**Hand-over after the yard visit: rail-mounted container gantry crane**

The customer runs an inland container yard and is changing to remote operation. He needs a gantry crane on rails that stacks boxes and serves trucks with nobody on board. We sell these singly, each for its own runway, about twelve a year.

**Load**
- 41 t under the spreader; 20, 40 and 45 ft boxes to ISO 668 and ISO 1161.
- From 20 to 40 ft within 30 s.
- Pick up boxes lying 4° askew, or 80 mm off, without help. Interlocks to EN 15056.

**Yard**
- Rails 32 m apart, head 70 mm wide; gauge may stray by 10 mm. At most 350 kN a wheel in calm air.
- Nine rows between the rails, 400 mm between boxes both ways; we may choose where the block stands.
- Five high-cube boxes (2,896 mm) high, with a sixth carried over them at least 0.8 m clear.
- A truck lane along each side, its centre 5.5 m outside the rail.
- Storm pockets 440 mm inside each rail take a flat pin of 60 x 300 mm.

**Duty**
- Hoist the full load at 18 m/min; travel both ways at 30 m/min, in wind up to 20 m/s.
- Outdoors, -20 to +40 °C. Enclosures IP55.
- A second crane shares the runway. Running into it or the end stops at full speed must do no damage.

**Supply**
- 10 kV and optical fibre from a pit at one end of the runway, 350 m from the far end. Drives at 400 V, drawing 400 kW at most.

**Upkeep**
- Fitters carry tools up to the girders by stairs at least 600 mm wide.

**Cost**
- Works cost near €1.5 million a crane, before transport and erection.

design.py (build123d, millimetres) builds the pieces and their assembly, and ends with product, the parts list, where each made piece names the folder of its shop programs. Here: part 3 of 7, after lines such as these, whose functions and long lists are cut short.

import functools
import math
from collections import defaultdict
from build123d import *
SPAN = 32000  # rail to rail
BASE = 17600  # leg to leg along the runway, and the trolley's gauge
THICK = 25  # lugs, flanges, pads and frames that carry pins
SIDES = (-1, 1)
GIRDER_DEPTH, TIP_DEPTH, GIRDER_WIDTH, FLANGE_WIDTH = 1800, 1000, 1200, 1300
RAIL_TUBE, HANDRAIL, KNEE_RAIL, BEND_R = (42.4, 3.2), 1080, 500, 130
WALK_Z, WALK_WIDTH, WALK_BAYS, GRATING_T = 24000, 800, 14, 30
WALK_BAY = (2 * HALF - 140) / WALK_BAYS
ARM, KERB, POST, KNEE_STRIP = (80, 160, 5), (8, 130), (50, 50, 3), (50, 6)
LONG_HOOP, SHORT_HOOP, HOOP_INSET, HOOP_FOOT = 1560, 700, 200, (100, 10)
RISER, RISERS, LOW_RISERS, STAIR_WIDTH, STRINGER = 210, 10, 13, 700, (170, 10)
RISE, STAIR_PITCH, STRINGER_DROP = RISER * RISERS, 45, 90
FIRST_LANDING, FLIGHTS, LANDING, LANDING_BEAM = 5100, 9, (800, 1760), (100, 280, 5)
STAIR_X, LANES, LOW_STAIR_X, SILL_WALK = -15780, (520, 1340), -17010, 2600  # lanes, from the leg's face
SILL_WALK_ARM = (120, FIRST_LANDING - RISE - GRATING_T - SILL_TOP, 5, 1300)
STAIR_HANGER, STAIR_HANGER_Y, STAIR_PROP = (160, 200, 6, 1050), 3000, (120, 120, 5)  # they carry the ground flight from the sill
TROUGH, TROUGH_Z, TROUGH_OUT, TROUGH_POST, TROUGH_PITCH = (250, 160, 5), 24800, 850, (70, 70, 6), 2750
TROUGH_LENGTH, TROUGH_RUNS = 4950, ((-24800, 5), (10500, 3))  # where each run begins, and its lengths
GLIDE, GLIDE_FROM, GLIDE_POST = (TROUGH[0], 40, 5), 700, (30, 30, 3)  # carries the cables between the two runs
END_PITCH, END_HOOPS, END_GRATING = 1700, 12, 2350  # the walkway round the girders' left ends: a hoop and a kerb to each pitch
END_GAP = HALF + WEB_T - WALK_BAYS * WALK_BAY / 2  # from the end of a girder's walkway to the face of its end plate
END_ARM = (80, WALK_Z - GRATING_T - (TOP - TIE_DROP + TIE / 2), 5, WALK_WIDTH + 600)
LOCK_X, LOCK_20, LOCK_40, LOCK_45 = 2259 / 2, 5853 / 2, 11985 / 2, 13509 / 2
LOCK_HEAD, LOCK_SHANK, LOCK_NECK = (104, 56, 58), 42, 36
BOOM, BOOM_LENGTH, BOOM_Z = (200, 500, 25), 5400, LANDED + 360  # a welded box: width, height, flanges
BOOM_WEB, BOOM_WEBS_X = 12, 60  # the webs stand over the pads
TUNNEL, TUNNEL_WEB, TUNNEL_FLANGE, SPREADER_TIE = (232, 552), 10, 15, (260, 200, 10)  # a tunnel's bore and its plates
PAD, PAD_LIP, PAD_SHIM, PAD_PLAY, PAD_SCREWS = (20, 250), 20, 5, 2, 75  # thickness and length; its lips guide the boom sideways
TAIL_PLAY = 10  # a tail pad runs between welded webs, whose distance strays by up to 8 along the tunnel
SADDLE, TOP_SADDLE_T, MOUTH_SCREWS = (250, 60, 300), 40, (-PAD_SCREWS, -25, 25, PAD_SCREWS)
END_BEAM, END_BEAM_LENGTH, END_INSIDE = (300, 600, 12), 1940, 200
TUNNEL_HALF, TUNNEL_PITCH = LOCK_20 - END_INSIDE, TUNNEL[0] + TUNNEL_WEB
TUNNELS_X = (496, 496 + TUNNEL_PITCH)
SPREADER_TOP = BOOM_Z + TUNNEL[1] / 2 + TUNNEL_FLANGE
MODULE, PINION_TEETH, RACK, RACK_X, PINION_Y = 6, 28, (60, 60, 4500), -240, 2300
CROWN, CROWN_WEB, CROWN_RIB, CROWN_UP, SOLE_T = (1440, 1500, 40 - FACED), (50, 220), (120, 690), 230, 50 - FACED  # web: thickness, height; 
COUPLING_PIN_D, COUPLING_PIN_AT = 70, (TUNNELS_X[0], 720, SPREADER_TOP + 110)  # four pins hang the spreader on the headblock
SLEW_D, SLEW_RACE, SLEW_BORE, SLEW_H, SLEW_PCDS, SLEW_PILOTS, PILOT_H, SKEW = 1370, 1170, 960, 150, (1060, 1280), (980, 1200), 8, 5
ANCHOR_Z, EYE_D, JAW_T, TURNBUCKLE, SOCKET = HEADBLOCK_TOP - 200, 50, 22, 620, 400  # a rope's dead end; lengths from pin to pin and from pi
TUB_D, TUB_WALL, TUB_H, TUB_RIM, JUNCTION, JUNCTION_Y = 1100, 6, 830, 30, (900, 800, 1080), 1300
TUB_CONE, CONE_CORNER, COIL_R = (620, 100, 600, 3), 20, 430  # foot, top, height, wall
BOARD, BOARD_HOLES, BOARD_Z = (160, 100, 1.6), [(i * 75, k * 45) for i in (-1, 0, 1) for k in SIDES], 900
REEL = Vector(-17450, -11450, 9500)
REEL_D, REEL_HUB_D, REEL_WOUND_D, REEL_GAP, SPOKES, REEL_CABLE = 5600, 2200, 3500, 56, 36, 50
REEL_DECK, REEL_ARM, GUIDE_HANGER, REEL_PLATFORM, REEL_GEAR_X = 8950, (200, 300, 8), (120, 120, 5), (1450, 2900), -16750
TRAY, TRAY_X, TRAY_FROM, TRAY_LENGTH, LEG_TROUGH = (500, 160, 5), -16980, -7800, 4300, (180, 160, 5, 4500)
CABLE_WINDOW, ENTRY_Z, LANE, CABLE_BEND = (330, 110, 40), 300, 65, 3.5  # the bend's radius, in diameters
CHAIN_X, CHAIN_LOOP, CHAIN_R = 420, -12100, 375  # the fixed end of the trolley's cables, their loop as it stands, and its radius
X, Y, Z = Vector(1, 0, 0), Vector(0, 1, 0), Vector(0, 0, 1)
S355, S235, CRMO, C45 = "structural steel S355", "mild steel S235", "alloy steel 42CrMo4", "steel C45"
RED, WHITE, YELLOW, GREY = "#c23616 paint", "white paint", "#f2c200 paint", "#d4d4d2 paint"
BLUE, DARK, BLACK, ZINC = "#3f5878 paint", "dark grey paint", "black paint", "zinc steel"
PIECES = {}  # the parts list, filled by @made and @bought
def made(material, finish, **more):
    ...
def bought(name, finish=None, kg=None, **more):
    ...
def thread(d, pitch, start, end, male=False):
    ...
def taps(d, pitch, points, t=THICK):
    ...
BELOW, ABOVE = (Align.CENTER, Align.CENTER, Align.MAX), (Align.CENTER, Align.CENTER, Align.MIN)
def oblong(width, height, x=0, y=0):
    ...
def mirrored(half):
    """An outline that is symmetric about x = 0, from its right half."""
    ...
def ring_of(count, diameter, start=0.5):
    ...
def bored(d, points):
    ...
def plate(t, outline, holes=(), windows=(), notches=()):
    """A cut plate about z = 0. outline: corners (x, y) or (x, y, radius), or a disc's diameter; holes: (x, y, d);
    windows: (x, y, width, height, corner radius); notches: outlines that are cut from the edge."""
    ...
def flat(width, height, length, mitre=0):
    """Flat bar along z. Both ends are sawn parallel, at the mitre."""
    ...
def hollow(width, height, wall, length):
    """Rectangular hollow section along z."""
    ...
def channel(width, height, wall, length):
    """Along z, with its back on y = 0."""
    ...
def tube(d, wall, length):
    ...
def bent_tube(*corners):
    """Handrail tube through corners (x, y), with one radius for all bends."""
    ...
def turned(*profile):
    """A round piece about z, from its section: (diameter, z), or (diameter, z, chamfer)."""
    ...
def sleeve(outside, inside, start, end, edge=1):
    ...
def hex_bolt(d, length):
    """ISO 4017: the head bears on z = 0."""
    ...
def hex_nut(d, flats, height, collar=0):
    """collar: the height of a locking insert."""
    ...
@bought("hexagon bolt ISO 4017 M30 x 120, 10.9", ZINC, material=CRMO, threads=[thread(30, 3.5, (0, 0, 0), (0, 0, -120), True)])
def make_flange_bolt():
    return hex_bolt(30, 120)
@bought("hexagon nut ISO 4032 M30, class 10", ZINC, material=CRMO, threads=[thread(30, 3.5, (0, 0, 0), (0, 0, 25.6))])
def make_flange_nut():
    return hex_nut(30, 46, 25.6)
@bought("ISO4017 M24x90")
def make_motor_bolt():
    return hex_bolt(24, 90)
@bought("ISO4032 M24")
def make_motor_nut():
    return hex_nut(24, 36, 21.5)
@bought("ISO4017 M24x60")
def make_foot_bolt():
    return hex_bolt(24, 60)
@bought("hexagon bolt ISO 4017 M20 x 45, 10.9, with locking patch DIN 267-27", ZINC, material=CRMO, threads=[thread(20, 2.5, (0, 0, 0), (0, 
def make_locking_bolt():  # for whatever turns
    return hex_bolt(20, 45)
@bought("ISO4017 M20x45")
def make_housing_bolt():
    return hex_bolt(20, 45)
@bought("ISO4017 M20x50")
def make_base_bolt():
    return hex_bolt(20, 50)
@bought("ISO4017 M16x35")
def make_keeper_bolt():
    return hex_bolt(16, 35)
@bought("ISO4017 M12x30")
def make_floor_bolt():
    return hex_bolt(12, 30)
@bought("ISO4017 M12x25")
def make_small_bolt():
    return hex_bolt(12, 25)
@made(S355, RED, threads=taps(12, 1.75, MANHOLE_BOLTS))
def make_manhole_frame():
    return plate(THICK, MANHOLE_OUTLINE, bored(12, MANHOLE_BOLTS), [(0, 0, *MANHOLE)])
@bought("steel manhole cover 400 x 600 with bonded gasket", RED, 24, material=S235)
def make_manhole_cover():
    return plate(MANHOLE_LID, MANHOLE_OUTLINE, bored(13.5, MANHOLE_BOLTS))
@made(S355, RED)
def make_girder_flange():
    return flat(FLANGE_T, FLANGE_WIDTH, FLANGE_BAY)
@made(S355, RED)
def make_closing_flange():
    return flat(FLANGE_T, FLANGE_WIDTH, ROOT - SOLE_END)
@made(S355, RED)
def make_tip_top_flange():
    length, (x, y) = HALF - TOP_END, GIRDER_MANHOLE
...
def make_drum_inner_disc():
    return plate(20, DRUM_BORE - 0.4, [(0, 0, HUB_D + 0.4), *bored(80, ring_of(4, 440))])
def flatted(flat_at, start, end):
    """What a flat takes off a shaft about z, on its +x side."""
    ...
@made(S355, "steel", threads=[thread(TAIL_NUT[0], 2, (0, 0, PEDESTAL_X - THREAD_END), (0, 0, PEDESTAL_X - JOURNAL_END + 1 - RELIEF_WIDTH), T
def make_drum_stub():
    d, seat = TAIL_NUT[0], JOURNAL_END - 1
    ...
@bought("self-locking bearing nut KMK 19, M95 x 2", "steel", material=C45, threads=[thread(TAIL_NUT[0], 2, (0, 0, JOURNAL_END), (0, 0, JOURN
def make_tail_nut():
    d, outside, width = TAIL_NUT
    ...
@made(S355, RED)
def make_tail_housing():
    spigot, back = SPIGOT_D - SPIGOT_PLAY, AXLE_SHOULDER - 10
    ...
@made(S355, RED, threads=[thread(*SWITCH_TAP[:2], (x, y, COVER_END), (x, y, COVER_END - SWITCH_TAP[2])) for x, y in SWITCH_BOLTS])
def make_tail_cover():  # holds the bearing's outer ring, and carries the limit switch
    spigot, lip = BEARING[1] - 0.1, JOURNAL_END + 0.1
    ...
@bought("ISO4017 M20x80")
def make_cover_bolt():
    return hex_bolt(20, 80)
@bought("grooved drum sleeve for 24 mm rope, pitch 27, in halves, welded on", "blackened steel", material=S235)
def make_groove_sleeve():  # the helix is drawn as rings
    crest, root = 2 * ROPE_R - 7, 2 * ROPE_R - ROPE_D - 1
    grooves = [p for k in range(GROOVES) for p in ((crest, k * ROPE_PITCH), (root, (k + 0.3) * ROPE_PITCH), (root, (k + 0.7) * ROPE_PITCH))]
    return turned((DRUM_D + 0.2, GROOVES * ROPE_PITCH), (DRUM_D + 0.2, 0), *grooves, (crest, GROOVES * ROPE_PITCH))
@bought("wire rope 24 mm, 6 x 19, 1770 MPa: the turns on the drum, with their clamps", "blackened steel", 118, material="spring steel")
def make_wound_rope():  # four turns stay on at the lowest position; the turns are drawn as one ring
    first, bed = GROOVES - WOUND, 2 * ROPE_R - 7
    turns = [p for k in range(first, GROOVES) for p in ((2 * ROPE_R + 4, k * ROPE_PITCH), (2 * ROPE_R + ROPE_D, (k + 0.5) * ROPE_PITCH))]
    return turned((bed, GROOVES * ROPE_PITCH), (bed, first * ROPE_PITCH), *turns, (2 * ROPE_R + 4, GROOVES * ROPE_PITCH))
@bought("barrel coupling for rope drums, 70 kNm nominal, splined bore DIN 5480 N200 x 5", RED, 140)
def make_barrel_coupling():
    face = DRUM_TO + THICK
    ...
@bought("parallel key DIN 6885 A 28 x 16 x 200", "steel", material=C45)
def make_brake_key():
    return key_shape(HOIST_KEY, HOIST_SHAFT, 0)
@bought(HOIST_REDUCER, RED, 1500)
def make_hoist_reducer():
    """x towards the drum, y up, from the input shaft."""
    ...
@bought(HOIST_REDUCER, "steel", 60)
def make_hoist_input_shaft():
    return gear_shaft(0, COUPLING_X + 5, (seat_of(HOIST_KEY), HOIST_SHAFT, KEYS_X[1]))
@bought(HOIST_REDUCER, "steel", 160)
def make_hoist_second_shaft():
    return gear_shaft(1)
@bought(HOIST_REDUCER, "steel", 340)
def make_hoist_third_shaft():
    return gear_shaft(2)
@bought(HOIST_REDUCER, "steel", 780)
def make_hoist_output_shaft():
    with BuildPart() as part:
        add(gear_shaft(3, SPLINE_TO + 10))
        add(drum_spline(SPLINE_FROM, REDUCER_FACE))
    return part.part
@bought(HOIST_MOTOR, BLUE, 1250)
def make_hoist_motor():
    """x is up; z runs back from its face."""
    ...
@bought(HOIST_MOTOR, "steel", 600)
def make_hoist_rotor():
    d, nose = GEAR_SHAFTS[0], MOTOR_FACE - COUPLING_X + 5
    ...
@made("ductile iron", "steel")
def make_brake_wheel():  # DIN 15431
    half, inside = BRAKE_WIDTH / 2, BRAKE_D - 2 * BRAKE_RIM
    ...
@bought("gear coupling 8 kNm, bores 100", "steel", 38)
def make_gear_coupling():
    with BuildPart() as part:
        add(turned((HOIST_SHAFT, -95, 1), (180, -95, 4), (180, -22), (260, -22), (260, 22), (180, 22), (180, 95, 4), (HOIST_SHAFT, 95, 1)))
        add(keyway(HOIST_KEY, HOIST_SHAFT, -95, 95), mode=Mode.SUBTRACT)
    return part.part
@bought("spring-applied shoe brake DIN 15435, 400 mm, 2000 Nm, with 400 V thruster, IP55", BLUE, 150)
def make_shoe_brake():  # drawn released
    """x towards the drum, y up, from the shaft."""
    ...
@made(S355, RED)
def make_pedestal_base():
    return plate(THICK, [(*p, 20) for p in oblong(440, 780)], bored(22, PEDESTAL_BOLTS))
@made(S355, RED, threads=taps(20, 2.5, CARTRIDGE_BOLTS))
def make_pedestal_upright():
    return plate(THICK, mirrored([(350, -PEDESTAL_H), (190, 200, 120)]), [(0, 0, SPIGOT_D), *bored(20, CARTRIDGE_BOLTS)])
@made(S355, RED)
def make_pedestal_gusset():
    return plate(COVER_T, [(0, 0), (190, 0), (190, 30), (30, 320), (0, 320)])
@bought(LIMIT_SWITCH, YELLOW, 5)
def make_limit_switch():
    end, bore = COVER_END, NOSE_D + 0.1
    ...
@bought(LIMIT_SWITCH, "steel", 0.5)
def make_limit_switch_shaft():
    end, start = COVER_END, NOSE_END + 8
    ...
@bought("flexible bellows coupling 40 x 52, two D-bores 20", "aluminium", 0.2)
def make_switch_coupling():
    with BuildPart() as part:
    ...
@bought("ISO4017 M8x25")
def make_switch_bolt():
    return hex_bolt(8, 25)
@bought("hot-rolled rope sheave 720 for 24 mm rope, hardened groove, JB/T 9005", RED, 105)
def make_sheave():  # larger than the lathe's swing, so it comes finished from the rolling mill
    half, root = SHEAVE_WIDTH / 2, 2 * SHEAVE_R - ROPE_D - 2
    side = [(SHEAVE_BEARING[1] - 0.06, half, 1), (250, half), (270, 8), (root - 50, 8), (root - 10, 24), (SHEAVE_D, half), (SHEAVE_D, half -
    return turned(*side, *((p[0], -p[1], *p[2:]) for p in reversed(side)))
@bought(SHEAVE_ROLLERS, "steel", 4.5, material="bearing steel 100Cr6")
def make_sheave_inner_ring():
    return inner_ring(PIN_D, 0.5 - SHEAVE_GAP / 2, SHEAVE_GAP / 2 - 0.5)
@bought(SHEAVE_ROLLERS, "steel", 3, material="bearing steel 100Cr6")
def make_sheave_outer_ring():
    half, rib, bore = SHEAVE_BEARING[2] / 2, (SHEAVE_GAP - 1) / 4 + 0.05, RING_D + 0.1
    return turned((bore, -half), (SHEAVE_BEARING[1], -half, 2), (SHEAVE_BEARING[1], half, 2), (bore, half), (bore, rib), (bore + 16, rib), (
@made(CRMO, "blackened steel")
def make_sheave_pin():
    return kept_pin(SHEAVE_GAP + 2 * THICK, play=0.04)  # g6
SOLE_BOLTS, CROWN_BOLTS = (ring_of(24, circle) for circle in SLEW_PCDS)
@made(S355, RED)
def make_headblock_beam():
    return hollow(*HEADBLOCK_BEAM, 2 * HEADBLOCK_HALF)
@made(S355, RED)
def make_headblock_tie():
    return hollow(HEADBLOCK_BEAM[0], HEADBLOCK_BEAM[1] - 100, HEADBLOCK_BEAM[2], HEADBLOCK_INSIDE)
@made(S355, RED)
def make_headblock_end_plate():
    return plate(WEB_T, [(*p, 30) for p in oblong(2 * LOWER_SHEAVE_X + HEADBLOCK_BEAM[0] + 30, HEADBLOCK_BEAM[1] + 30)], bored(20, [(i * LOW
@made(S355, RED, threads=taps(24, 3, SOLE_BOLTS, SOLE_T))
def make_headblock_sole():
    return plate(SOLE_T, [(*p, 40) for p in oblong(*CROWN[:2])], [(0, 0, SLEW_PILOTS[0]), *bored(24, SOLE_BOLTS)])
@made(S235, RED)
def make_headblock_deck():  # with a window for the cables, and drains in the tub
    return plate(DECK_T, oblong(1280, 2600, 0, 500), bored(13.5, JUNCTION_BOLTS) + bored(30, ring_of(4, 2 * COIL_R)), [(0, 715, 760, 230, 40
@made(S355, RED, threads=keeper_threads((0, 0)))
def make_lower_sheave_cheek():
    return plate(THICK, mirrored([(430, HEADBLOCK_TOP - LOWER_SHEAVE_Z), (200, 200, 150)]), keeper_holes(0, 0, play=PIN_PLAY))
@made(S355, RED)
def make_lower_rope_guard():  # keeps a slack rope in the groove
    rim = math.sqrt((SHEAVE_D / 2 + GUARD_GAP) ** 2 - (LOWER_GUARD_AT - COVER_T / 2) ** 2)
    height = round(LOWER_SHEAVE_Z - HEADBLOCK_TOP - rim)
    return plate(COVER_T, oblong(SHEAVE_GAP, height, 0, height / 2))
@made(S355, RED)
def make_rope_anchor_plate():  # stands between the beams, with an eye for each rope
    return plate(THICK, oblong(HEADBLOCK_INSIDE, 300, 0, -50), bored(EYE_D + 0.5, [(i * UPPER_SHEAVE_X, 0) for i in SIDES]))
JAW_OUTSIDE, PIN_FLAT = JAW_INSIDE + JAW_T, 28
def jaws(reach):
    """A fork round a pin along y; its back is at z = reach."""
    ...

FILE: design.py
@bought("rigging screw M42, jaw and eye, take-up 150, with lock nuts, breaks at 590 kN", ZINC, 16, material=CRMO)
def make_turnbuckle():  # levels the spreader and shares the load between the ropes; drawn locked, in one
    with BuildPart() as part:
        add(jaws(150))
        add(turned((0, 150), (42, 150), (42, 200), (75, 200, 8), (75, TURNBUCKLE - 140, 8), (42, TURNBUCKLE - 140), (42, TURNBUCKLE - 70), (0, TURNBUCKLE - 70)))
        with BuildSketch(Plane.YZ):
            with Locations((0, TURNBUCKLE)):
                Circle(EYE_D + 5)
                Rectangle(60, 90, align=(Align.CENTER, Align.MAX))
                Circle(EYE_D / 2 + 0.1, mode=Mode.SUBTRACT)
        extrude(amount=THICK / 2, both=True)
        with Locations((0, -JAW_OUTSIDE, PIN_FLAT + 0.2)):  # keeps the load pin from turning
            Box(50, 20, 12, align=ABOVE)
    return part.part


@bought("open wedge socket for 24 mm rope, EN 13411-6, with its wedge and tail clamp", ZINC, 14, material="cast steel")
def make_wedge_socket():
    with BuildPart() as part:
        add(jaws(110))
        with BuildSketch(Plane.XZ):
            Polygon(*mirrored([(40, 110), (75, 170), (75, 210), (35, SOCKET)]), align=None)
        extrude(amount=28, both=True)
    return part.part


def jaw_pin(head):
    return turned((0, JAW_OUTSIDE + head), (70, JAW_OUTSIDE + head, 2), (70, JAW_OUTSIDE), (EYE_D, JAW_OUTSIDE), (EYE_D, -JAW_OUTSIDE), (36, -JAW_OUTSIDE), (36, -JAW_OUTSIDE - 40, 2), (0, -JAW_OUTSIDE - 40))


PIN_THREAD = [thread(36, 4, (0, 0, -JAW_OUTSIDE), (0, 0, -JAW_OUTSIDE - 40), True)]


@bought("load measuring pin 50, 100 kN, breaks at 500 kN, two channels 4 to 20 mA, 24 V, IP67", "steel", 2.5, material=CRMO, threads=PIN_THREAD)
def make_load_pin():
    with BuildPart() as part:
        add(jaw_pin(40))
        add(flatted(PIN_FLAT, JAW_OUTSIDE, JAW_OUTSIDE + 40), mode=Mode.SUBTRACT)
    return part.part


@bought("socket pin 50, bolt type", ZINC, material=CRMO, threads=PIN_THREAD)
def make_socket_pin():
    return jaw_pin(15)


@bought("all-metal lock nut M36", ZINC, material=CRMO, threads=[thread(36, 4, (0, 0, 0), (0, 0, 31))])
def make_socket_nut():  # only keeps its pin in
    return hex_nut(36, 55, 31)


@made(S235, RED)
def make_cable_tub():
    return tube(TUB_D, TUB_WALL, TUB_H)


@made(S235, RED)
def make_tub_rim():  # the cable runs in over it
    with BuildPart() as part:
        with BuildSketch(Plane.XZ):
            with Locations(((TUB_D + TUB_RIM) / 2, 0)):
                Circle(TUB_RIM / 2)
        revolve(axis=Axis.Z)
    return part.part


@made(S235, RED)
def make_tub_cone():  # lays the cable in coils; z runs down from the inside of its top
    foot, top, height, wall = TUB_CONE
    lean = math.atan((foot - top) / 2 / height)
    edge = wall * math.tan(math.pi / 4 - lean / 2)
    with BuildPart() as part:
        add(turned((20, 0), (top, 0), (foot, height), (foot + 2 * wall * math.cos(lean), height - wall * math.sin(lean)), (top + 2 * edge, -wall), (20, -wall)))
        for z in (0, -wall):
            fillet(part.edges().filter_by_position(Axis.Z, z - 0.1, z + 0.1).filter_by(GeomType.CIRCLE).sort_by(SortBy.RADIUS)[-1], CONE_CORNER - z)
    return part.part


JUNCTION_BOX = "steel enclosure IP66 900 x 800 x 1080, with 24 V supply, breakers, contactors, load limiter, safety remote I/O, six glands and four keyed plugs for the spreader"
LID_BOLTS = [(i * (JUNCTION[0] / 2 - 20), k * (JUNCTION[1] / 2 - 20)) for i in SIDES for k in SIDES]
GLANDS, GLAND_Z = {-320: 8, -270: 8, -200: 18, -100: 16, 0: 36, 100: 16, 200: 18, 270: 8, 320: 8, 380: 16}, JUNCTION[2] - 120  # place: cable


def cabinet(size, door=True):
    """A sheet cabinet on a plinth with two bolting rails; the door looks towards -y."""
    with BuildPart() as part:
        Box(*size, align=ABOVE)
        with BuildSketch():
            Rectangle(size[0], size[1] + 110)
            with Locations(*cabinet_bolts(size)):
                Circle(6.75, mode=Mode.SUBTRACT)
        extrude(amount=8)
        if door:
            leaves = 1 if size[0] < 800 else 2
            with Locations((0, -size[1] / 2, size[2] / 2 + 50)), GridLocations((size[0] - 44) / leaves, 0, leaves, 1):
                Box((size[0] - 44) / leaves - 6, 16, size[2] - 160)
            with Locations((size[0] / 2 - 80 if leaves == 1 else 50, -size[1] / 2 - 8, size[2] / 2)):
                Box(30, 20, 180)
    return part.part


@bought(JUNCTION_BOX, RED, 140, threads=[*(thread(12, 1.75, (x, y, JUNCTION[2]), (x, y, JUNCTION[2] - 30)) for x, y in LID_BOLTS), *(thread(3, 0.5, (x, y, BOARD_Z), (x, y, BOARD_Z - 8)) for x, y in BOARD_HOLES)])
def make_junction_box():  # all that lies under the board is drawn solid
    with BuildPart() as part:
        add(cabinet(JUNCTION, door=False))
        with Locations((0, 0, BOARD_Z - 10)):
            Box(JUNCTION[0] - 80, JUNCTION[1] - 80, JUNCTION[2], align=ABOVE, mode=Mode.SUBTRACT)
        with Locations(*((x, y, BOARD_Z) for x, y in BOARD_HOLES)):
            Cylinder(3.5, 10, align=BELOW)
            Cylinder(1.5, 8, align=BELOW, mode=Mode.SUBTRACT)
        with Locations(*((x, y, JUNCTION[2]) for x, y in LID_BOLTS)):
            Cylinder(6, 30, align=BELOW, mode=Mode.SUBTRACT)
        for x, d in GLANDS.items():
            with Locations(Plane((x, -JUNCTION[1] / 2, GLAND_Z), z_dir=Y)):
                Cylinder(d / 2 + 10, 30, align=BELOW)
                Cylinder(d / 2, 100, mode=Mode.SUBTRACT)
    return part.part


@bought("enclosure lid 920 x 820 with foamed-in gasket, IP66", RED, 24, material=S235)
def make_junction_lid():
    return plate(4, [(*p, 10) for p in oblong(JUNCTION[0] + 20, JUNCTION[1] + 20)], bored(13.5, LID_BOLTS))


@made("FR4", "green")
def make_interlock_board():  # lets the hoist run only when all four corners agree
    with BuildPart() as part:
        with BuildSketch():
            Rectangle(*BOARD[:2])
            with Locations(*BOARD_HOLES):
                Circle(1.6, mode=Mode.SUBTRACT)
        extrude(amount=BOARD[2])
    return part.part


@bought("ISO7045 M3x8")
def make_board_screw():
    return turned((0, -8), (3, -8), (3, 0), (5.6, 0), (5.6, 2.4, 1.2), (0, 2.4))


SLEW_DRIVE = "enclosed worm slewing drive 1400, self-locking, 30 kNm, tilting moment 900 kNm, with 400 V 1.5 kW gear motor and encoder, IP55"
WORM, WORM_R, WORM_HALF, WORM_MOTOR = (750, 75), 62, 160, 380  # out and up; its housing; the motor's length
INNER_RING_FROM, OUTER_RING_TOP, RACE = 30, 135, (60, 100, 40)  # the balls are drawn as one rib: from, to, across


@bought(SLEW_DRIVE, DARK, 380)
def make_slew_housing():  # in one with the inner ring
    (low, high, ball), lid, pilot = RACE, SLEW_H - 4, SLEW_PILOTS[0] - 0.3
    with BuildPart() as part:
        add(turned((SLEW_BORE, INNER_RING_FROM, 2), (SLEW_RACE, INNER_RING_FROM), (SLEW_RACE, low), (SLEW_RACE + ball, low), (SLEW_RACE + ball, high), (SLEW_RACE, high), (SLEW_RACE, OUTER_RING_TOP + 2),
                   (SLEW_D + 4, OUTER_RING_TOP + 2), (SLEW_D + 4, 10), (SLEW_D + 30, 10), (SLEW_D + 30, lid, 4), (SLEW_RACE, lid), (SLEW_RACE, SLEW_H),
                   (pilot, SLEW_H), (pilot, SLEW_H + PILOT_H, 2), (SLEW_BORE, SLEW_H + PILOT_H)))
        with Locations(Plane((WORM[0], 0, WORM[1]), z_dir=Y)):
            Cylinder(WORM_R, 2 * WORM_HALF)
        with Locations(Plane((WORM[0], -WORM_HALF, WORM[1]), x_dir=X, z_dir=-Y)):
            add(ribbed_motor(2 * WORM_R, WORM_MOTOR))
        with Locations(*((x, y, SLEW_H) for x, y in SOLE_BOLTS)):
            Hole(13)
    return part.part


@bought(SLEW_DRIVE, "steel", 370, threads=[thread(24, 3, (x, y, 80), (x, y, OUTER_RING_TOP)) for x, y in CROWN_BOLTS])
def make_slew_ring():  # its threads lie deep, so that the bolts are long
    (low, high, ball), bore, pilot = RACE, SLEW_RACE + 0.2, SLEW_PILOTS[1] - 0.3
    with BuildPart() as part:
        add(turned((bore, -PILOT_H), (pilot, -PILOT_H, 2), (pilot, 0), (SLEW_D, 0), (SLEW_D, OUTER_RING_TOP), (bore, OUTER_RING_TOP),
                   (bore, high + 0.1), (bore + ball, high + 0.1), (bore + ball, low - 0.1), (bore, low - 0.1)))
        with Locations(*CROWN_BOLTS):
            Cylinder(12, OUTER_RING_TOP, align=ABOVE, mode=Mode.SUBTRACT)
            Cylinder(13, 80, align=ABOVE, mode=Mode.SUBTRACT)
    return part.part


@bought("ISO4017 M24x160")
def make_slew_bolt():
    return hex_bolt(24, 160)


# The crown turns with the spreader, and stays on the headblock when the spreader is unpinned.

@made(S355, YELLOW)
def make_spreader_crown():
    return plate(CROWN[2], [(*p, 40) for p in oblong(*CROWN[:2])], [(0, 0, SLEW_PILOTS[1]), *bored(25, CROWN_BOLTS)])


@made(S355, YELLOW)
def make_crown_web():
    (t, high), half, top = CROWN_WEB, CROWN[0] / 2 - 15, SPREADER_TOP + CROWN_UP - COUPLING_PIN_AT[2]
    return plate(t, mirrored([(half - 90, top - high), (half, top - high + 90), (half, top)]), bored(COUPLING_PIN_D, [(i * COUPLING_PIN_AT[0], 0) for i in SIDES]))


@made(S355, YELLOW)
def make_crown_rib():
    return plate(THICK, oblong(2 * COUPLING_PIN_AT[1] - CROWN_WEB[0], CROWN_RIB[0]))


@made(S355, YELLOW, threads=keeper_threads((0, 0, 1, COUPLING_PIN_D)))
def make_spreader_lug():  # stands over two webs of a tunnel
    return plate(THICK, mirrored([((TUNNEL_PITCH + TUNNEL_WEB) / 2, SPREADER_TOP - COUPLING_PIN_AT[2]), (100, 100, 70)]), keeper_holes(0, 0, 1, COUPLING_PIN_D))


@made(CRMO, "blackened steel")
def make_coupling_pin():
    return kept_pin(fork(CROWN_WEB[0]), COUPLING_PIN_D)


# ======== Spreader. Tunnels, booms and racks run along z from their outer ends, with y up

SPREADER_INSIDE, SPREADER_TIE_Z = 2 * TUNNELS_X[0] - TUNNEL_PITCH - TUNNEL_WEB, BOOM_Z - 150
MOUTH_PAD_AT = PAD[1] / 2
TAIL_PAD_AT = BOOM_LENGTH - PAD[1] / 2
BOOM_STOP, STOP_BOLTS = (180, 80, 20), [(i * 55, 0) for i in SIDES]
STOP_BAR_AT = BOOM_LENGTH - PAD[1] - 10 - BOOM_STOP[1] / 2
STOP_BLOCK_AT = STOP_BAR_AT - BOOM_STOP[1] - (LOCK_45 - LOCK_20)  # the boom's bar meets it at 45 ft
PAD_SINK = 31
PITCH_R = MODULE * PINION_TEETH / 2
TELESCOPE_FLANGE, SLIPPER, SLIPPER_BOLTS = 330, (75, 40, 200), 60
TELESCOPE_BOLTS = oblong(TELESCOPE_FLANGE - 50, TELESCOPE_FLANGE - 50)
RACK_BOTTOM = SPREADER_TIE_Z + SPREADER_TIE[1] / 2 + SLIPPER[1] + 0.2
PINION_Z = RACK_BOTTOM + RACK[1] - MODULE + PITCH_R
RACK_CLEAR, RACK_BOLTS, BACKLASH = 5, (40, 100, 160), 0.5
RACK_MESH = LOCK_40 - END_INSIDE - RACK_CLEAR - PINION_Y  # the gap that the pinion stands in
RACK_GAPS = [z for k in range(-250, 250) if 220 < (z := RACK_MESH + k * math.pi * MODULE) < RACK[2] - 20]
PINION_WIDTH, PINION_BORE, PINION_SPLINE, DRIVE_PLATE_X = 75, 62, (8, 72, 12), RACK_X + 55  # ISO 14: 8 x 62 x 72, ribs 12 wide


def pad_screws(at):
    return [at + k * PAD_SCREWS for k in SIDES]


def mouth_screws(at):
    return [at + z for z in MOUTH_SCREWS]


def from_mouth(u, x, z):
    """A place on the roof or floor of two tunnels, whose mouths look opposite ways."""
    return u * TUNNEL_PITCH / 2 + x, TUNNEL_HALF - u * (TUNNEL_HALF - z)


TUNNEL_HOLES = [*((*from_mouth(u, 0, z), 9) for u in SIDES for z in mouth_screws(MOUTH_PAD_AT)), *((*from_mouth(u, x, STOP_BLOCK_AT), 17.5) for u in SIDES for x, _ in STOP_BOLTS)]


@made(S355, YELLOW)
def make_tunnel_flange():  # roof or floor; in the floor, the stop's holes are drains
    with BuildPart() as part:
        add(flat(2 * TUNNEL_PITCH + TUNNEL_WEB, TUNNEL_FLANGE, 2 * TUNNEL_HALF))
        for x, z, d in TUNNEL_HOLES:
            with Locations(Plane((x, TUNNEL_FLANGE / 2, z), z_dir=Y)):
                Hole(d / 2)
    return part.part


@made(S355, YELLOW)
def make_tunnel_web():
    return flat(TUNNEL_WEB, TUNNEL[1], 2 * TUNNEL_HALF)


@made(S355, YELLOW)
def make_mouth_saddle():  # takes the pad's 530 kN to the tunnel's webs; a socket reaches the pad's screws through it
    with BuildPart() as part:
        add(flat(*SADDLE))
        with Locations(*(Plane((0, SADDLE[1] / 2, z), z_dir=Y) for z in mouth_screws(MOUTH_PAD_AT))):
            Hole(11)
    return part.part


@made(S355, YELLOW)
def make_top_saddle():  # over the tail pad at 40 and at 45 ft
    return flat(SADDLE[0], TOP_SADDLE_T, PAD[1])


@made(S355, YELLOW, threads=[thread(12, 1.75, (0, BOOM[2] / 2, z), (0, -BOOM[2] / 2, z)) for z in pad_screws(TAIL_PAD_AT)])
def make_boom_flange():
    with BuildPart() as part:
        add(flat(BOOM[0], BOOM[2], BOOM_LENGTH))
        with Locations(*(Plane((0, BOOM[2] / 2, z), z_dir=Y) for z in pad_screws(TAIL_PAD_AT))):
            Hole(6)
    return part.part


@made(S355, YELLOW)
def make_boom_web():
    return flat(BOOM_WEB, BOOM[1] - 2 * BOOM[2], BOOM_LENGTH)


@made(S355, YELLOW)
def make_boom_tail():
    return plate(BOOM_WEB, sniped(BOOM_WEBS_X - BOOM_WEB / 2, BOOM[1] / 2 - BOOM[2], 10))


MOUTH_PAD, TAIL_PAD = (TUNNEL[0] - 0.4, BOOM[0] + PAD_PLAY), (TUNNEL[0] - TAIL_PLAY, BOOM[0] + 0.4)  # widths over and between the lips; the mouth pad is sawn to suit its welded mouth


def lipped_pad(outside, inside):
    """Lies on the boom's flange at y = 0, with its lips down the flange's edges."""
    with BuildPart() as part:
        with BuildSketch():
            with Locations((0, (PAD[0] - PAD_LIP) / 2)):
                Rectangle(outside, PAD[0] + PAD_LIP)
            Rectangle(inside, PAD_LIP, align=(Align.CENTER, Align.MAX), mode=Mode.SUBTRACT)
        extrude(amount=PAD[1])
    return part.part

@made("acetal (POM)", "white plastic", threads=[thread(8, 1.25, (0, PAD[0], z), (0, 0, z)) for z in mouth_screws(PAD[1] / 2)])
def make_mouth_pad():  # 11 MPa at the rated load and 45 ft
    with BuildPart() as part:
        add(lipped_pad(*MOUTH_PAD))
        with Locations(*(Plane((0, PAD[0], z), z_dir=Y) for z in mouth_screws(PAD[1] / 2))):
            Hole(4)
    return part.part


@bought("ISO4017 M8x35")
def make_mouth_screw():
    return hex_bolt(8, 35)


@made("acetal (POM)", "white plastic")
def make_tail_pad():  # the screws' heads lie 2 under its face
    with BuildPart() as part:
        add(lipped_pad(*TAIL_PAD))
        with Locations(*(Plane((0, PAD[0], z), z_dir=Y) for z in pad_screws(PAD[1] / 2))):
            CounterSinkHole(6.75, PAD_SINK / 2, counter_sink_angle=90)
    return part.part


@bought("ISO10642 M12x40")
def make_pad_screw():
    return turned((0, -40), (12, -40), (12, -7.44), (26.88, 0), (0, 0))


@made(S235, DARK)
def make_pad_shim():  # its thickness is chosen at assembly, to set the play
    return plate(PAD_SHIM, oblong(BOOM[0], PAD[1]), bored(13.5, [(0, y) for y in MOUTH_SCREWS]))


@made(S355, YELLOW)
def make_stop_bar():
    return plate(BOOM_STOP[2], oblong(*BOOM_STOP[:2]))


@made(S355, YELLOW, threads=taps(16, 2, STOP_BOLTS, BOOM_STOP[2]))
def make_stop_block():
    return plate(BOOM_STOP[2], oblong(*BOOM_STOP[:2]), bored(16, STOP_BOLTS))


@made(S355, YELLOW)
def make_spreader_tie():
    return hollow(*SPREADER_TIE, SPREADER_INSIDE)


SLIPPER_DROP = PINION_Z - RACK_BOTTOM + SLIPPER[1] / 2 + 0.2
SLIPPER_TAPS = [(k * SLIPPER_BOLTS, -SLIPPER_DROP) for k in SIDES]


@made(S355, YELLOW, threads=taps(16, 2, TELESCOPE_BOLTS, 20) + taps(12, 1.75, SLIPPER_TAPS, 20))
def make_telescope_plate():
    return plate(20, mirrored([(170, SPREADER_TIE_Z + SPREADER_TIE[1] / 2 - PINION_Z), (170, 170, 20)]), [(0, 0, 120), *bored(16, TELESCOPE_BOLTS), *bored(12, SLIPPER_TAPS)])


@made("phosphor bronze", "bronze")
def make_rack_slipper():  # holds the rack in mesh
    with BuildPart() as part:
        add(flat(*SLIPPER))
        with Locations(*(Plane((SLIPPER[0] / 2, 0, SLIPPER[2] / 2 + k * SLIPPER_BOLTS), z_dir=X) for k in SIDES)):
            Hole(6.75)
    return part.part


@bought("ISO4017 M12x90")
def make_slipper_bolt():
    return hex_bolt(12, 90)


TELESCOPE_DRIVE = "flanged bevel-planetary gear motor, 400 V 5.5 kW, 16 rpm 3000 Nm, splined shaft, spring brake and encoder, IP55"  # 36 kN at the rack; the pads ask 16 at 45 ft
PINION_AT, TELESCOPE_MOTOR = RACK_X - DRIVE_PLATE_X - 10, (230, 110, 560)  # from the gearmotor's flange; its motor: how far back, where it begins, its length


@bought(TELESCOPE_DRIVE, DARK, 135)
def make_telescope_gearmotor():
    """Its motor lies along x."""
    back, start, length = TELESCOPE_MOTOR
    with BuildPart() as part:
        with BuildSketch():
            RectangleRounded(TELESCOPE_FLANGE, TELESCOPE_FLANGE, 20)
            with Locations(*TELESCOPE_BOLTS):
                Circle(8.75, mode=Mode.SUBTRACT)
        extrude(amount=15)
        add(turned((0, -6), (119.8, -6), (119.8, 15), (260, 15), (260, 110), (240, 110), (240, back + 115, 15), (0, back + 115)))
        with Locations(Plane((start, 0, back), x_dir=Y, z_dir=X)):
            Cylinder(100, start, align=BELOW)
            add(ribbed_motor(220, length, box=False))
        add(turned((0, -6), (80.1, -6), (80.1, 39.9), (200.2, 39.9), (200.2, 90.1), (0, 90.1)), mode=Mode.SUBTRACT)
    return part.part


def pinion_ribs(start, end, play=0):
    count, outside, width = PINION_SPLINE
    with BuildPart() as part:
        with BuildSketch(Plane.XY.offset(start)):
            for k in range(count // 2):
                Rectangle(outside - (0 if play else 1), width + play, rotation=(k + 0.5) * 360 / count)
        extrude(amount=end - start)
    return part.part


@bought(TELESCOPE_DRIVE, "steel", 15)
def make_telescope_shaft():
    d, nose, shoulder = PINION_BORE + 0.04, PINION_AT - PINION_WIDTH / 2, PINION_AT + PINION_WIDTH / 2
    with BuildPart() as part:
        add(turned((0, nose), (d, nose), (d, shoulder), (80, shoulder), (80, 40), (200, 40), (200, 90), (0, 90)))
        add(pinion_ribs(nose, shoulder))
    return part.part


@made(CRMO, "steel")
def make_telescope_pinion():  # involute, 20 degrees, a tooth on +x
    pressure, depth, pitch = math.radians(20), 1.25 * MODULE, 2 * math.pi / PINION_TEETH
    base, root, tip, gap = PITCH_R * math.cos(pressure), PITCH_R - depth, PITCH_R + MODULE, (math.pi * MODULE + BACKLASH) / 4
    corner, flank = MODULE / 4, []  # the hob's corner rolls out the root
    land = gap - (depth - corner) * math.tan(pressure) - corner / math.cos(pressure)
    for lean in map(math.radians, (0, 25, 45, 60, 68)):
        rolled = (depth - corner) * math.tan(lean)
        u, v = root + corner * (1 - math.cos(lean)), rolled + corner * math.sin(lean)
        flank.append((math.hypot(u, v), (land - rolled) / PITCH_R + math.atan(v / u)))
    for r in (tip - k * 0.34 * MODULE for k in range(5, -1, -1)):
        roll = math.acos(base / r)
        flank.append((r, gap / PITCH_R - math.tan(pressure) + pressure + math.tan(roll) - roll))

    def side(tooth, way):
        return [Vector(r, 0).rotate(Axis.Z, math.degrees(tooth * pitch + way * (pitch / 2 - half))) for r, half in flank]

    with BuildPart() as part:
        with BuildSketch():
            with BuildLine():
                for tooth in range(PINION_TEETH):
                    rising, falling = side(tooth, -1), side(tooth, 1)
                    Spline(*rising)
                    RadiusArc(rising[-1], falling[-1], -tip)
                    Spline(*falling)
                    RadiusArc(falling[0], side(tooth + 1, -1)[0], -root)
            make_face()
            Circle(PINION_BORE / 2, mode=Mode.SUBTRACT)
        extrude(amount=PINION_WIDTH / 2, both=True)
        add(pinion_ribs(-PINION_WIDTH / 2, PINION_WIDTH / 2, 0.05), mode=Mode.SUBTRACT)
    return part.part


@made(C45, "steel", threads=[thread(16, 2, (RACK[0] / 2, 0, z), (-RACK[0] / 2, 0, z)) for z in RACK_BOLTS])
def make_telescope_rack():
    pitch_line, lean, half = RACK[1] / 2 - MODULE, math.tan(math.radians(20)), (math.pi * MODULE + BACKLASH) / 4
    gap = mirrored([(half - 1.25 * MODULE * lean, -1.25 * MODULE), (half + MODULE * lean, MODULE)])
    with BuildPart() as part:
        add(flat(*RACK))
        with BuildSketch(Plane((0, pitch_line, 0), x_dir=Z, z_dir=-X)):
            with Locations(*((z, 0) for z in RACK_GAPS)):
                Polygon(*gap, align=None)
        extrude(amount=RACK[0], both=True, mode=Mode.SUBTRACT)
        with Locations(*(Plane((RACK[0] / 2, 0, z), z_dir=X) for z in RACK_BOLTS)):
            Hole(8)
    return part.part


@bought("ISO4017 M16x45")
def make_rack_bolt():
    return hex_bolt(16, 45)


@made(S355, YELLOW)
def make_rack_lug():
    return plate(20, [(0, -90), (200, -35, 10), (200, 35, 10), (0, 90)], bored(17.5, [(z + RACK_CLEAR, 0) for z in RACK_BOLTS]))


@made(S355, YELLOW)
def make_end_beam():
    return hollow(*END_BEAM, END_BEAM_LENGTH)


# Each corner is measured from its twistlock: x and y outwards, z from the landing plane.
CORNER_BACK, CORNER_FRONT, CORNER_TOP, SHELF = END_BEAM_LENGTH / 2 + 20 - LOCK_X, 120, 680, 220
CORNER_MIDDLE, CORNER_RIB_Y = END_BEAM[0] / 2 - END_INSIDE, -105
HORNS_AT, HORN_STRAIGHT, HORN_FLARE, HORN_TIP = (100, 120), 115, 110, 290  # their faces are straight to below the locks' tips, and gather 110 both ways
COLLAR, COLLAR_DROP, COLLAR_LEAD, GUIDE_FLANGE, GUIDE_BORE = (114, 58), 40, 5, 130, LOCK_SHANK + 2  # it fills the slot, so that an open head always clears it
WASHER_Z, BALL_SEAT, LOCK_FILLET = THICK + 20, 24, 6
NUT_SEAT, ACTUATOR_BOLTS, LOCK_TOP, LOCK_FLAT = WASHER_Z + 10 + BALL_SEAT, [(i * 95, 0) for i in SIDES], SHELF + 60, 14
# EN 15056: the blocker on the landing pin stands in a notch of the lock's cam until that corner has landed. Under a hanging box the pin is up by 12 only
LANDING_AT, LANDING_TRAVEL, LANDING_CARRYING, LANDING_TOP, LANDING_TIP, LANDING_GAP = (67, 67), 30, 12, 115, 165, 3
LANDING_FOOT, LANDING_SPRING, BLOCKER, CAM = (36, 35), (27, 2.5, 85, 110), (44, 24), (166, 12)  # diameter and height; the spring: outside, wire, fitted and free length
SPRING_Z, CAM_Z, CAM_SPACER = LANDING_FOOT[1] - LANDING_TRAVEL, LANDING_TOP + BLOCKER[1] - CAM[1], (48.3, 5.6)
CORNER_PLAN = oblong(CORNER_FRONT - CORNER_BACK, END_BEAM[0], (CORNER_FRONT + CORNER_BACK) / 2, CORNER_MIDDLE)


@made(S355, YELLOW)
def make_corner_back():
    return plate(20, oblong(END_BEAM[0] + 40, CORNER_TOP), [(0, 200, 60)])


def horn(face):
    return [(face, -HORN_STRAIGHT), (face + HORN_FLARE, -HORN_TIP, 15), (HORN_TIP, -HORN_TIP, 15), (HORN_TIP, -120), (CORNER_FRONT, 330)]


@made(S355, YELLOW)
def make_corner_cheek():  # its horn guides the spreader onto the container's side
    return plate(20, [(CORNER_BACK, 0), (HORNS_AT[0], 0), *horn(HORNS_AT[0]), (CORNER_FRONT, CORNER_TOP - 120), (0, CORNER_TOP), (CORNER_BACK, CORNER_TOP)])


@made(S355, YELLOW)
def make_end_horn():  # and this one onto its end
    return plate(20, horn(HORNS_AT[1]))


@made(S355, YELLOW)
def make_corner_sole():
    return plate(THICK, CORNER_PLAN, [(*LANDING_AT, LANDING_FOOT[0] + 1)], [(0, 0, COLLAR[1] + 0.4, COLLAR[0] + 0.4, COLLAR[1] / 2)])


@made(S355, YELLOW)
def make_corner_rib():  # shortens the sole's span
    return plate(20, oblong(CORNER_FRONT - CORNER_BACK, SHELF - 20 - THICK, (CORNER_FRONT + CORNER_BACK) / 2, (SHELF - 20 + THICK) / 2))


@made(S355, YELLOW)
def make_landing_guide():
    foot, room, seat = LANDING_FOOT[0] + 1, LANDING_SPRING[0] + 2, SPRING_Z + LANDING_SPRING[2]
    return turned((foot, THICK), (50, THICK, 0.5), (50, LANDING_TOP, 1), (20, LANDING_TOP), (20, seat), (room, seat), (room, LANDING_FOOT[1]), (foot, LANDING_FOOT[1]))


@made(S355, YELLOW, threads=taps(12, 1.75, ACTUATOR_BOLTS, 20) + taps(18, 1, [LANDING_AT], 20))
def make_corner_shelf():
    return plate(20, CORNER_PLAN, [(0, 0, 56), (*LANDING_AT, 18), *bored(12, ACTUATOR_BOLTS)])


@made(S355, YELLOW)
def make_lock_guide():  # its collar stands in the corner casting's slot, ISO 1161
    with BuildPart() as part:
        with BuildSketch(Plane.XY.offset(-COLLAR_DROP)):
            SlotOverall(*COLLAR, rotation=90)
        extrude(amount=COLLAR_DROP + THICK)
        chamfer(part.edges().group_by(Axis.Z)[0], COLLAR_LEAD)
        add(turned((0, THICK), (GUIDE_FLANGE, THICK, 1), (GUIDE_FLANGE, WASHER_Z, 1), (0, WASHER_Z)))
        with Locations((0, 0, WASHER_Z)):
            Hole(GUIDE_BORE / 2)
    return part.part


@made("phosphor bronze", "bronze")
def make_thrust_washer():
    return sleeve(80, LOCK_SHANK + 0.5, WASHER_Z, NUT_SEAT - BALL_SEAT)


@bought("spherical washer and conical seat DIN 6319 C and D, for M42", "blackened steel", material=C45)
def make_ball_seat():  # lets the lock float in its guide; the pair is drawn as one ring
    return sleeve(78, LOCK_SHANK + 1, NUT_SEAT - BALL_SEAT, NUT_SEAT)


LOCK_UNDER, LOCK_THREAD = -46.5, (NUT_SEAT - 5, NUT_SEAT + 42)  # 18 under the casting's top wall
LOCK_PROFILE = [(34, LOCK_UNDER - LOCK_HEAD[2]), (LOCK_HEAD[0] + 2, LOCK_UNDER - 17), (LOCK_HEAD[0] + 2, LOCK_UNDER), (LOCK_SHANK, LOCK_UNDER), (LOCK_SHANK, LOCK_THREAD[1], 2.5),
                (LOCK_NECK - 0.05, LOCK_THREAD[1]), (LOCK_NECK - 0.05, LOCK_TOP, 1)]


@made(CRMO, "blackened steel", threads=[thread(LOCK_SHANK, 3, (0, 0, LOCK_THREAD[1]), (0, 0, LOCK_THREAD[0]), True)])
def make_twistlock():  # ISO 1161; open, with its head along the slot and within the collar's outline
    with BuildPart() as part:
        add(turned((0, LOCK_PROFILE[0][1]), *LOCK_PROFILE, (0, LOCK_TOP)))
        fillet(part.edges().filter_by_position(Axis.Z, LOCK_UNDER - 0.1, LOCK_UNDER + 0.1).filter_by(GeomType.CIRCLE).sort_by(SortBy.RADIUS)[0], LOCK_FILLET)
        with BuildSketch():
            SlotOverall(*LOCK_HEAD[:2], rotation=90)
        extrude(amount=2 * LOCK_TOP, both=True, mode=Mode.INTERSECT)
        add(flatted(LOCK_FLAT, CAM_Z, LOCK_TOP), mode=Mode.SUBTRACT)
    return part.part


@made(S355, "blackened steel")
def make_lock_cam():  # with a notch at open and at locked, for either hand
    with BuildPart() as part:
        with BuildSketch():
            Circle(CAM[0] / 2)
            Circle(LOCK_NECK / 2 + 0.1, mode=Mode.SUBTRACT)
            with Locations((LOCK_FLAT + 0.1, 0)):
                Rectangle(10, LOCK_NECK, align=(Align.MIN, Align.CENTER))
            with PolarLocations(math.hypot(*LANDING_AT), 4, 45):
                Circle(BLOCKER[0] / 2 + 1.5, mode=Mode.SUBTRACT)
        extrude(amount=CAM[1] / 2, both=True)
    return part.part


@made(S235, "blackened steel")
def make_cam_spacer():
    return tube(*CAM_SPACER, SHELF + 11.5 - CAM_Z - CAM[1])


@bought("all-metal lock nut M42 x 3, class 10", ZINC, material=CRMO, threads=[thread(LOCK_SHANK, 3, (0, 0, 0), (0, 0, 34))])
def make_twistlock_nut():
    return hex_nut(LOCK_SHANK, 65, 34)


LOCK_DRIVE = "quarter-turn gear motor 24 V 200 W, 60 Nm, self-locking, with floating output and open and locked switches, IP55"


@bought(LOCK_DRIVE, DARK, 9)
def make_lock_actuator():
    with BuildPart() as part:
        add(turned((60.1, 0), (130, 0), (130, 130, 6), (100, 130), (100, 300, 8), (0, 300), (0, 100.1), (90.2, 100.1), (90.2, 69.9), (60.1, 69.9)))
        with BuildSketch():
            SlotCenterToCenter(2 * ACTUATOR_BOLTS[1][0], 44)
            Circle(40, mode=Mode.SUBTRACT)
            with Locations(*ACTUATOR_BOLTS):
                Circle(6.75, mode=Mode.SUBTRACT)
        extrude(amount=8)
    return part.part


@bought(LOCK_DRIVE, "steel", 2)
def make_lock_actuator_output():
    with BuildPart() as part:
        add(turned((0, 12), (60, 12), (60, 70), (90, 70), (90, 100), (0, 100)))
        with BuildSketch():
            Circle(LOCK_NECK / 2)
            with Locations((LOCK_FLAT + 0.03, 0)):
                Rectangle(20, 50, align=(Align.MIN, Align.CENTER), mode=Mode.SUBTRACT)
        extrude(amount=LOCK_TOP - SHELF + 2, mode=Mode.SUBTRACT)
    return part.part


@made("stainless steel 304", "steel", threads=[thread(16, 2, (0, 0, LANDING_TIP), (0, 0, LANDING_TOP + BLOCKER[1] - 4), True)])
def make_landing_pin():  # its spring holds it out until the container lifts it flush with the sole, up to its switch
    foot = LANDING_FOOT[0]
    return turned((0, -LANDING_TRAVEL), (foot, -LANDING_TRAVEL, 1.5), (foot, SPRING_Z), (19.7, SPRING_Z), (19.7, LANDING_TOP), (16, LANDING_TOP), (16, LANDING_TIP, 1.5), (0, LANDING_TIP))


@made("stainless steel 304", "steel")
def make_landing_spring():  # 48 N, and 107 when landed
    return tube(*LANDING_SPRING[:3])


@made(C45, "blackened steel")
def make_lock_blocker():
    return turned((16.5, LANDING_TOP), (BLOCKER[0], LANDING_TOP, 1), (BLOCKER[0], LANDING_TOP + BLOCKER[1], 1), (16.5, LANDING_TOP + BLOCKER[1]))


@bought("ISO7040 M16")
def make_landing_nut():
    return hex_nut(16, 24, 14.8, 4.8)


SWITCH_FACE = LANDING_TIP + LANDING_TRAVEL + LANDING_GAP
SWITCH_TOP = SWITCH_FACE + 95


@bought("inductive proximity switch M18 x 1 x 80, range 8, 24 V, IP67, with plug", "brass", 0.15, threads=[thread(18, 1, (0, 0, SWITCH_FACE + 80), (0, 0, SWITCH_FACE), True)])
def make_landing_switch():  # its gap is set by its thread
    return turned((0, SWITCH_FACE), (18, SWITCH_FACE, 1), (18, SWITCH_FACE + 80), (14, SWITCH_FACE + 80), (14, SWITCH_TOP), (0, SWITCH_TOP))


@bought("switch lock nut M18 x 1", "brass", 0.01, threads=[thread(18, 1, (0, 0, 0), (0, 0, 4))])
def make_switch_nut():
    return hex_nut(18, 24, 4)


# ======== Walkways and stairs

def grating(width, length):  # its mesh is drawn closed
    with BuildPart() as part:
        Box(width, length, GRATING_T, align=BELOW)
    return part.part


def grating_of(width, length):
    return bought(f"steel grating 30 x 3, {width:.0f} x {length:.0f}", "#8e2410 paint", round(width * length * 28e-6, 1), material=S235)


ARM_LENGTH, POST_OUT = WALK_WIDTH + 130, WALK_WIDTH + 95  # from the web
WALK_OUT = (FLANGE_WIDTH - GIRDER_WIDTH) / 2
WALK_POSTS = [(k - WALK_BAYS / 2) * WALK_BAY for k in range(WALK_BAYS + 1)]
# At the stair head the railing runs on to a post on each beam of the top landing.
GATE_POSTS = [STAIR_X + RISE + LANDING[0] / 2 + i * (LANDING[0] - LANDING_BEAM[0]) / 2 for i in SIDES]
GATE_BAY = max(x for x in WALK_POSTS if x < GATE_POSTS[0])
GATE_RUNS = (GATE_POSTS[0] - GATE_BAY, GATE_BAY + WALK_BAY - GATE_POSTS[1])
THRESHOLD = (GATE_POSTS[1] - GATE_POSTS[0] - POST[0], LANDING[1] - LANDING[0] - WALK_OUT - WALK_WIDTH)


@made(S235, RED)
def make_walkway_arm():
    return hollow(*ARM, ARM_LENGTH)


@grating_of(WALK_OUT + WALK_WIDTH, WALK_BAY)
def make_walkway_grating():  # its bars span from the web to the kerb
    return grating(WALK_BAY, WALK_OUT + WALK_WIDTH)


@grating_of(WALK_OUT + WALK_WIDTH, WALK_BAY)
def make_cableway_grating():  # the trolley's cables come up through it
    with BuildPart() as part:
        add(make_walkway_grating())
        with Locations((CHAIN_X + LANE - WALK_BAY / 2, -(WALK_OUT + WALK_WIDTH) / 2, 0)):
            Box(CABLE_WINDOW[0], 700, GRATING_T, align=BELOW, mode=Mode.SUBTRACT)
    return part.part

PIECES["Cableway grating"]["bought"] += ", notched"


@made(S235, RED)
def make_walkway_kerb():
    return flat(*KERB, WALK_BAY)


@made(S235, RED)
def make_handrail_post():
    return hollow(*POST, HANDRAIL + GRATING_T + 35)


@made(S235, WHITE)
def make_handrail_tube():
    return tube(*RAIL_TUBE, WALK_BAY - POST[0])


@made(S235, WHITE)
def make_short_gate_rail():
    return tube(*RAIL_TUBE, GATE_RUNS[0] - POST[0])


@made(S235, WHITE)
def make_long_gate_rail():
    return tube(*RAIL_TUBE, GATE_RUNS[1] - POST[0])


@made(S235, RED)
def make_short_gate_kerb():
    return flat(*KERB, GATE_RUNS[0])


@made(S235, RED)
def make_long_gate_kerb():
    return flat(*KERB, GATE_RUNS[1])


@grating_of(*THRESHOLD)
def make_threshold_grating():
    return grating(*THRESHOLD)


@made(S235, RED)
def make_end_walk_arm():  # lies across the end tie
    return hollow(*END_ARM)


@made(S235, RED)
def make_end_walk_bracket():  # stands out from a girder's end plate
    return hollow(*ARM, WALK_WIDTH - ARM[0])


@made(S235, RED)
def make_end_walk_beam():  # joins two brackets, and reaches on under the corner
    return hollow(*ARM, GIRDER_WIDTH + WALK_OUT + WALK_WIDTH)


@grating_of(WALK_WIDTH, END_GRATING)
def make_end_walk_grating():
    return grating(END_GRATING, WALK_WIDTH)


@grating_of(WALK_OUT + WALK_WIDTH, WALK_WIDTH + END_GAP)
def make_end_corner_grating():
    return grating(WALK_OUT + WALK_WIDTH, WALK_WIDTH + END_GAP)


@made(S235, RED)
def make_end_walk_kerb():  # stands on the gratings
    return flat(KERB[0], 100, END_PITCH)


@made(S235, "#7a2a1c paint")
def make_cable_trough():
    return channel(*TROUGH, TROUGH_LENGTH)


@made(S235, RED)
def make_cable_tray():
    return channel(*TRAY, TRAY_LENGTH)


@made(S235, RED)
def make_tray_divider():  # parts the 10 kV cable from the others
    return flat(TRAY[2], TRAY[1] - 20, TRAY_LENGTH)


@made(S235, "#7a2a1c paint")
def make_leg_trough():
    return channel(*LEG_TROUGH)


@made(S235, DARK)
def make_trough_post():
    return hollow(*TROUGH_POST, TROUGH_Z - WALK_Z)


GLIDE_LENGTH = (TROUGH_RUNS[1][0] - GLIDE_FROM) / 2


@made(S235, GREY)
def make_glide_channel():
    return channel(*GLIDE, GLIDE_LENGTH)


@made(S235, GREY)
def make_glide_post():
    return hollow(*GLIDE_POST, TROUGH_Z - WALK_Z)


def stair_path(risers):
    """The handrail of a flight: up from the stringer, along the slope and down again."""
    end = risers * RISER - HOOP_INSET
    return (HOOP_INSET, HOOP_INSET - 180), (HOOP_INSET, HOOP_INSET + 1000), (end, end + 1000), (end, end - 180)


def hoop_path(width):
    return (-width / 2, 0), (-width / 2, HANDRAIL), (width / 2, HANDRAIL), (width / 2, 0)


def knee_length(risers):
    return (risers * RISER - 2 * HOOP_INSET + 50) * math.sqrt(2)


@made(S235, "#7a1c10 paint")
def make_stringer():
    return flat(*STRINGER, RISE * math.sqrt(2), STAIR_PITCH)


@made(S235, "#7a1c10 paint")
def make_long_stringer():
    return flat(*STRINGER, LOW_RISERS * RISER * math.sqrt(2), STAIR_PITCH)


@grating_of(STAIR_WIDTH, RISER)
def make_stair_tread():
    return grating(RISER, STAIR_WIDTH)


@made(S235, "#7a1c10 paint")
def make_tread_cheek():  # lengthens a stringer beside the lowest tread
    return plate(STRINGER[1], oblong(RISER / 2, 100, -RISER / 4, -20))


@made(S235, GREY)
def make_stair_rail():
    return bent_tube(*stair_path(RISERS))


@made(S235, GREY)
def make_long_stair_rail():
    return bent_tube(*stair_path(LOW_RISERS))


@made(S235, "#7a1c10 paint")
def make_stair_knee_strip():
    return flat(*KNEE_STRIP, knee_length(RISERS), STAIR_PITCH)


@made(S235, "#7a1c10 paint")
def make_long_stair_knee_strip():
    return flat(*KNEE_STRIP, knee_length(LOW_RISERS), STAIR_PITCH)


@made(S235, "#7a1c10 paint")
def make_landing_beam():
    return hollow(*LANDING_BEAM, LANDING[1])


@made(S235, "#7a1c10 paint")
def make_short_landing_beam():
    return hollow(*LANDING_BEAM, LANDING[0])


@made(S235, RED)
def make_sill_walk_arm():
    return hollow(*SILL_WALK_ARM)


STAIR_PROP_FROM = -SPAN / 2 - SILL_FACE


@made(S235, RED)
def make_stair_hanger():
    return hollow(*STAIR_HANGER)


@made(S235, RED)
def make_stair_prop():
    return hollow(*STAIR_PROP, STAIR_PROP_FROM - LOW_STAIR_X + WALK_WIDTH / 2)


@grating_of(*LANDING)
def make_landing_grating():
    return grating(*LANDING)


@grating_of(LANDING[0], LANDING[0])
def make_square_grating():
    return grating(LANDING[0], LANDING[0])


@grating_of(WALK_WIDTH, SILL_WALK)
def make_sill_grating():
    return grating(WALK_WIDTH, SILL_WALK)


@made(S235, GREY)
def make_long_hoop():
    return bent_tube(*hoop_path(LONG_HOOP))


@made(S235, GREY)
def make_short_hoop():
    return bent_tube(*hoop_path(SHORT_HOOP))


@made(S235, YELLOW)
def make_guard_hoop():
    return make_short_hoop()


PIECES["Guard hoop"]["folder"] = "short_hoop"


@made(S235, GREY)
def make_long_knee_strip():
    return flat(*KNEE_STRIP, LONG_HOOP + 40)


@made(S235, GREY)
def make_short_knee_strip():
    return flat(*KNEE_STRIP, SHORT_HOOP + 40)


# ======== Cable reel, bought as modules. Its axis is z, which points inboard

REEL_BOLTS, REEL_CORE = ring_of(6, 420), 2000
REEL_FEET = [(i * 260, k * 400) for i in SIDES for k in SIDES]
REEL_GEAR_Z, REEL_FACE = REEL_GEAR_X - REEL.X, REEL_GAP / 2 + THICK
PLATFORM_AT = (-16450, -(BASE + GIRDER_WIDTH + REEL_PLATFORM[1]) / 2)
REEL_TAPS = [(REEL_GEAR_X + x - PLATFORM_AT[0], REEL.Y + y - PLATFORM_AT[1]) for x, y in REEL_FEET]
REEL_DRIVE = "cable reel drive: main gearbox, 11 Nm magnetic coupler with backstop, 400 V 2.2 kW motor, 10 kV slip rings and fibre transmitter, IP55"


REEL_SPOOL = "monospiral cable spool 5600 / 2000 x 56: hub and two spoked sides"


@bought(REEL_SPOOL, "#d8d4a0 paint", 240, material=S235)
def make_reel_spokes():
    with BuildPart() as part:
        with BuildSketch(Plane.XY.offset(REEL_GAP / 2)):
            Circle(REEL_D / 2)
            Circle(REEL_D / 2 - 50, mode=Mode.SUBTRACT)
            with PolarLocations((REEL_D + REEL_HUB_D) / 4 - 25, SPOKES):
                Rectangle((REEL_D - REEL_HUB_D) / 2, 40)
            Circle(REEL_HUB_D / 2 + 40)
            Circle(REEL_HUB_D / 2, mode=Mode.SUBTRACT)
        extrude(amount=THICK)
    return part.part


@bought(REEL_SPOOL, YELLOW, 470, material=S235)
def make_reel_hub():
    with BuildPart() as part:
        for side in SIDES:
            with BuildSketch(Plane.XY.offset(side * REEL_GAP / 2)):
                Circle(REEL_HUB_D / 2)
                Circle(300 if side < 0 else 60, mode=Mode.SUBTRACT)
            extrude(amount=side * THICK)
        with BuildSketch():
            Circle(REEL_CORE / 2)
            Circle(REEL_CORE / 2 - 10, mode=Mode.SUBTRACT)
        extrude(amount=REEL_GAP / 2, both=True)
        with Locations(*((x, y, REEL_FACE) for x, y in REEL_BOLTS)):
            Hole(11, THICK)
    return part.part


@bought("reeling cable 10 kV, 3 x 35 + 3 x 25/3 stranded copper wire and six fibres, 50 mm: the turns on the spool", "black rubber", 480, material="copper")
def make_wound_cable():
    return sleeve(REEL_WOUND_D, REEL_CORE, -REEL_CABLE / 2, REEL_CABLE / 2, 8)


@bought(REEL_DRIVE, YELLOW, 520)
def make_reel_gearbox():
    """x is up."""
    height, z = REEL.Z - REEL_DECK, REEL_GEAR_Z
    with BuildPart() as part:
        add(turned((200.2, z - 480), (420, z - 480), (420, z - 330), (720, z - 330, 40), (720, z + 330, 40), (0, z + 330), (0, z + 200.1), (600.2, z + 200.1), (600.2, z + 99.9), (200.2, z + 99.9)))
        with Locations((-height, 0, z)):
            Box(THICK, 900, 620, align=(Align.MIN, Align.CENTER, Align.CENTER))
            Box(240, 460, 560, align=(Align.MIN, Align.CENTER, Align.CENTER))
        with Locations(*(Plane((-height, y, z + x), z_dir=X) for x, y in REEL_FEET)):
            Cylinder(11, THICK, align=ABOVE, mode=Mode.SUBTRACT)
    return part.part
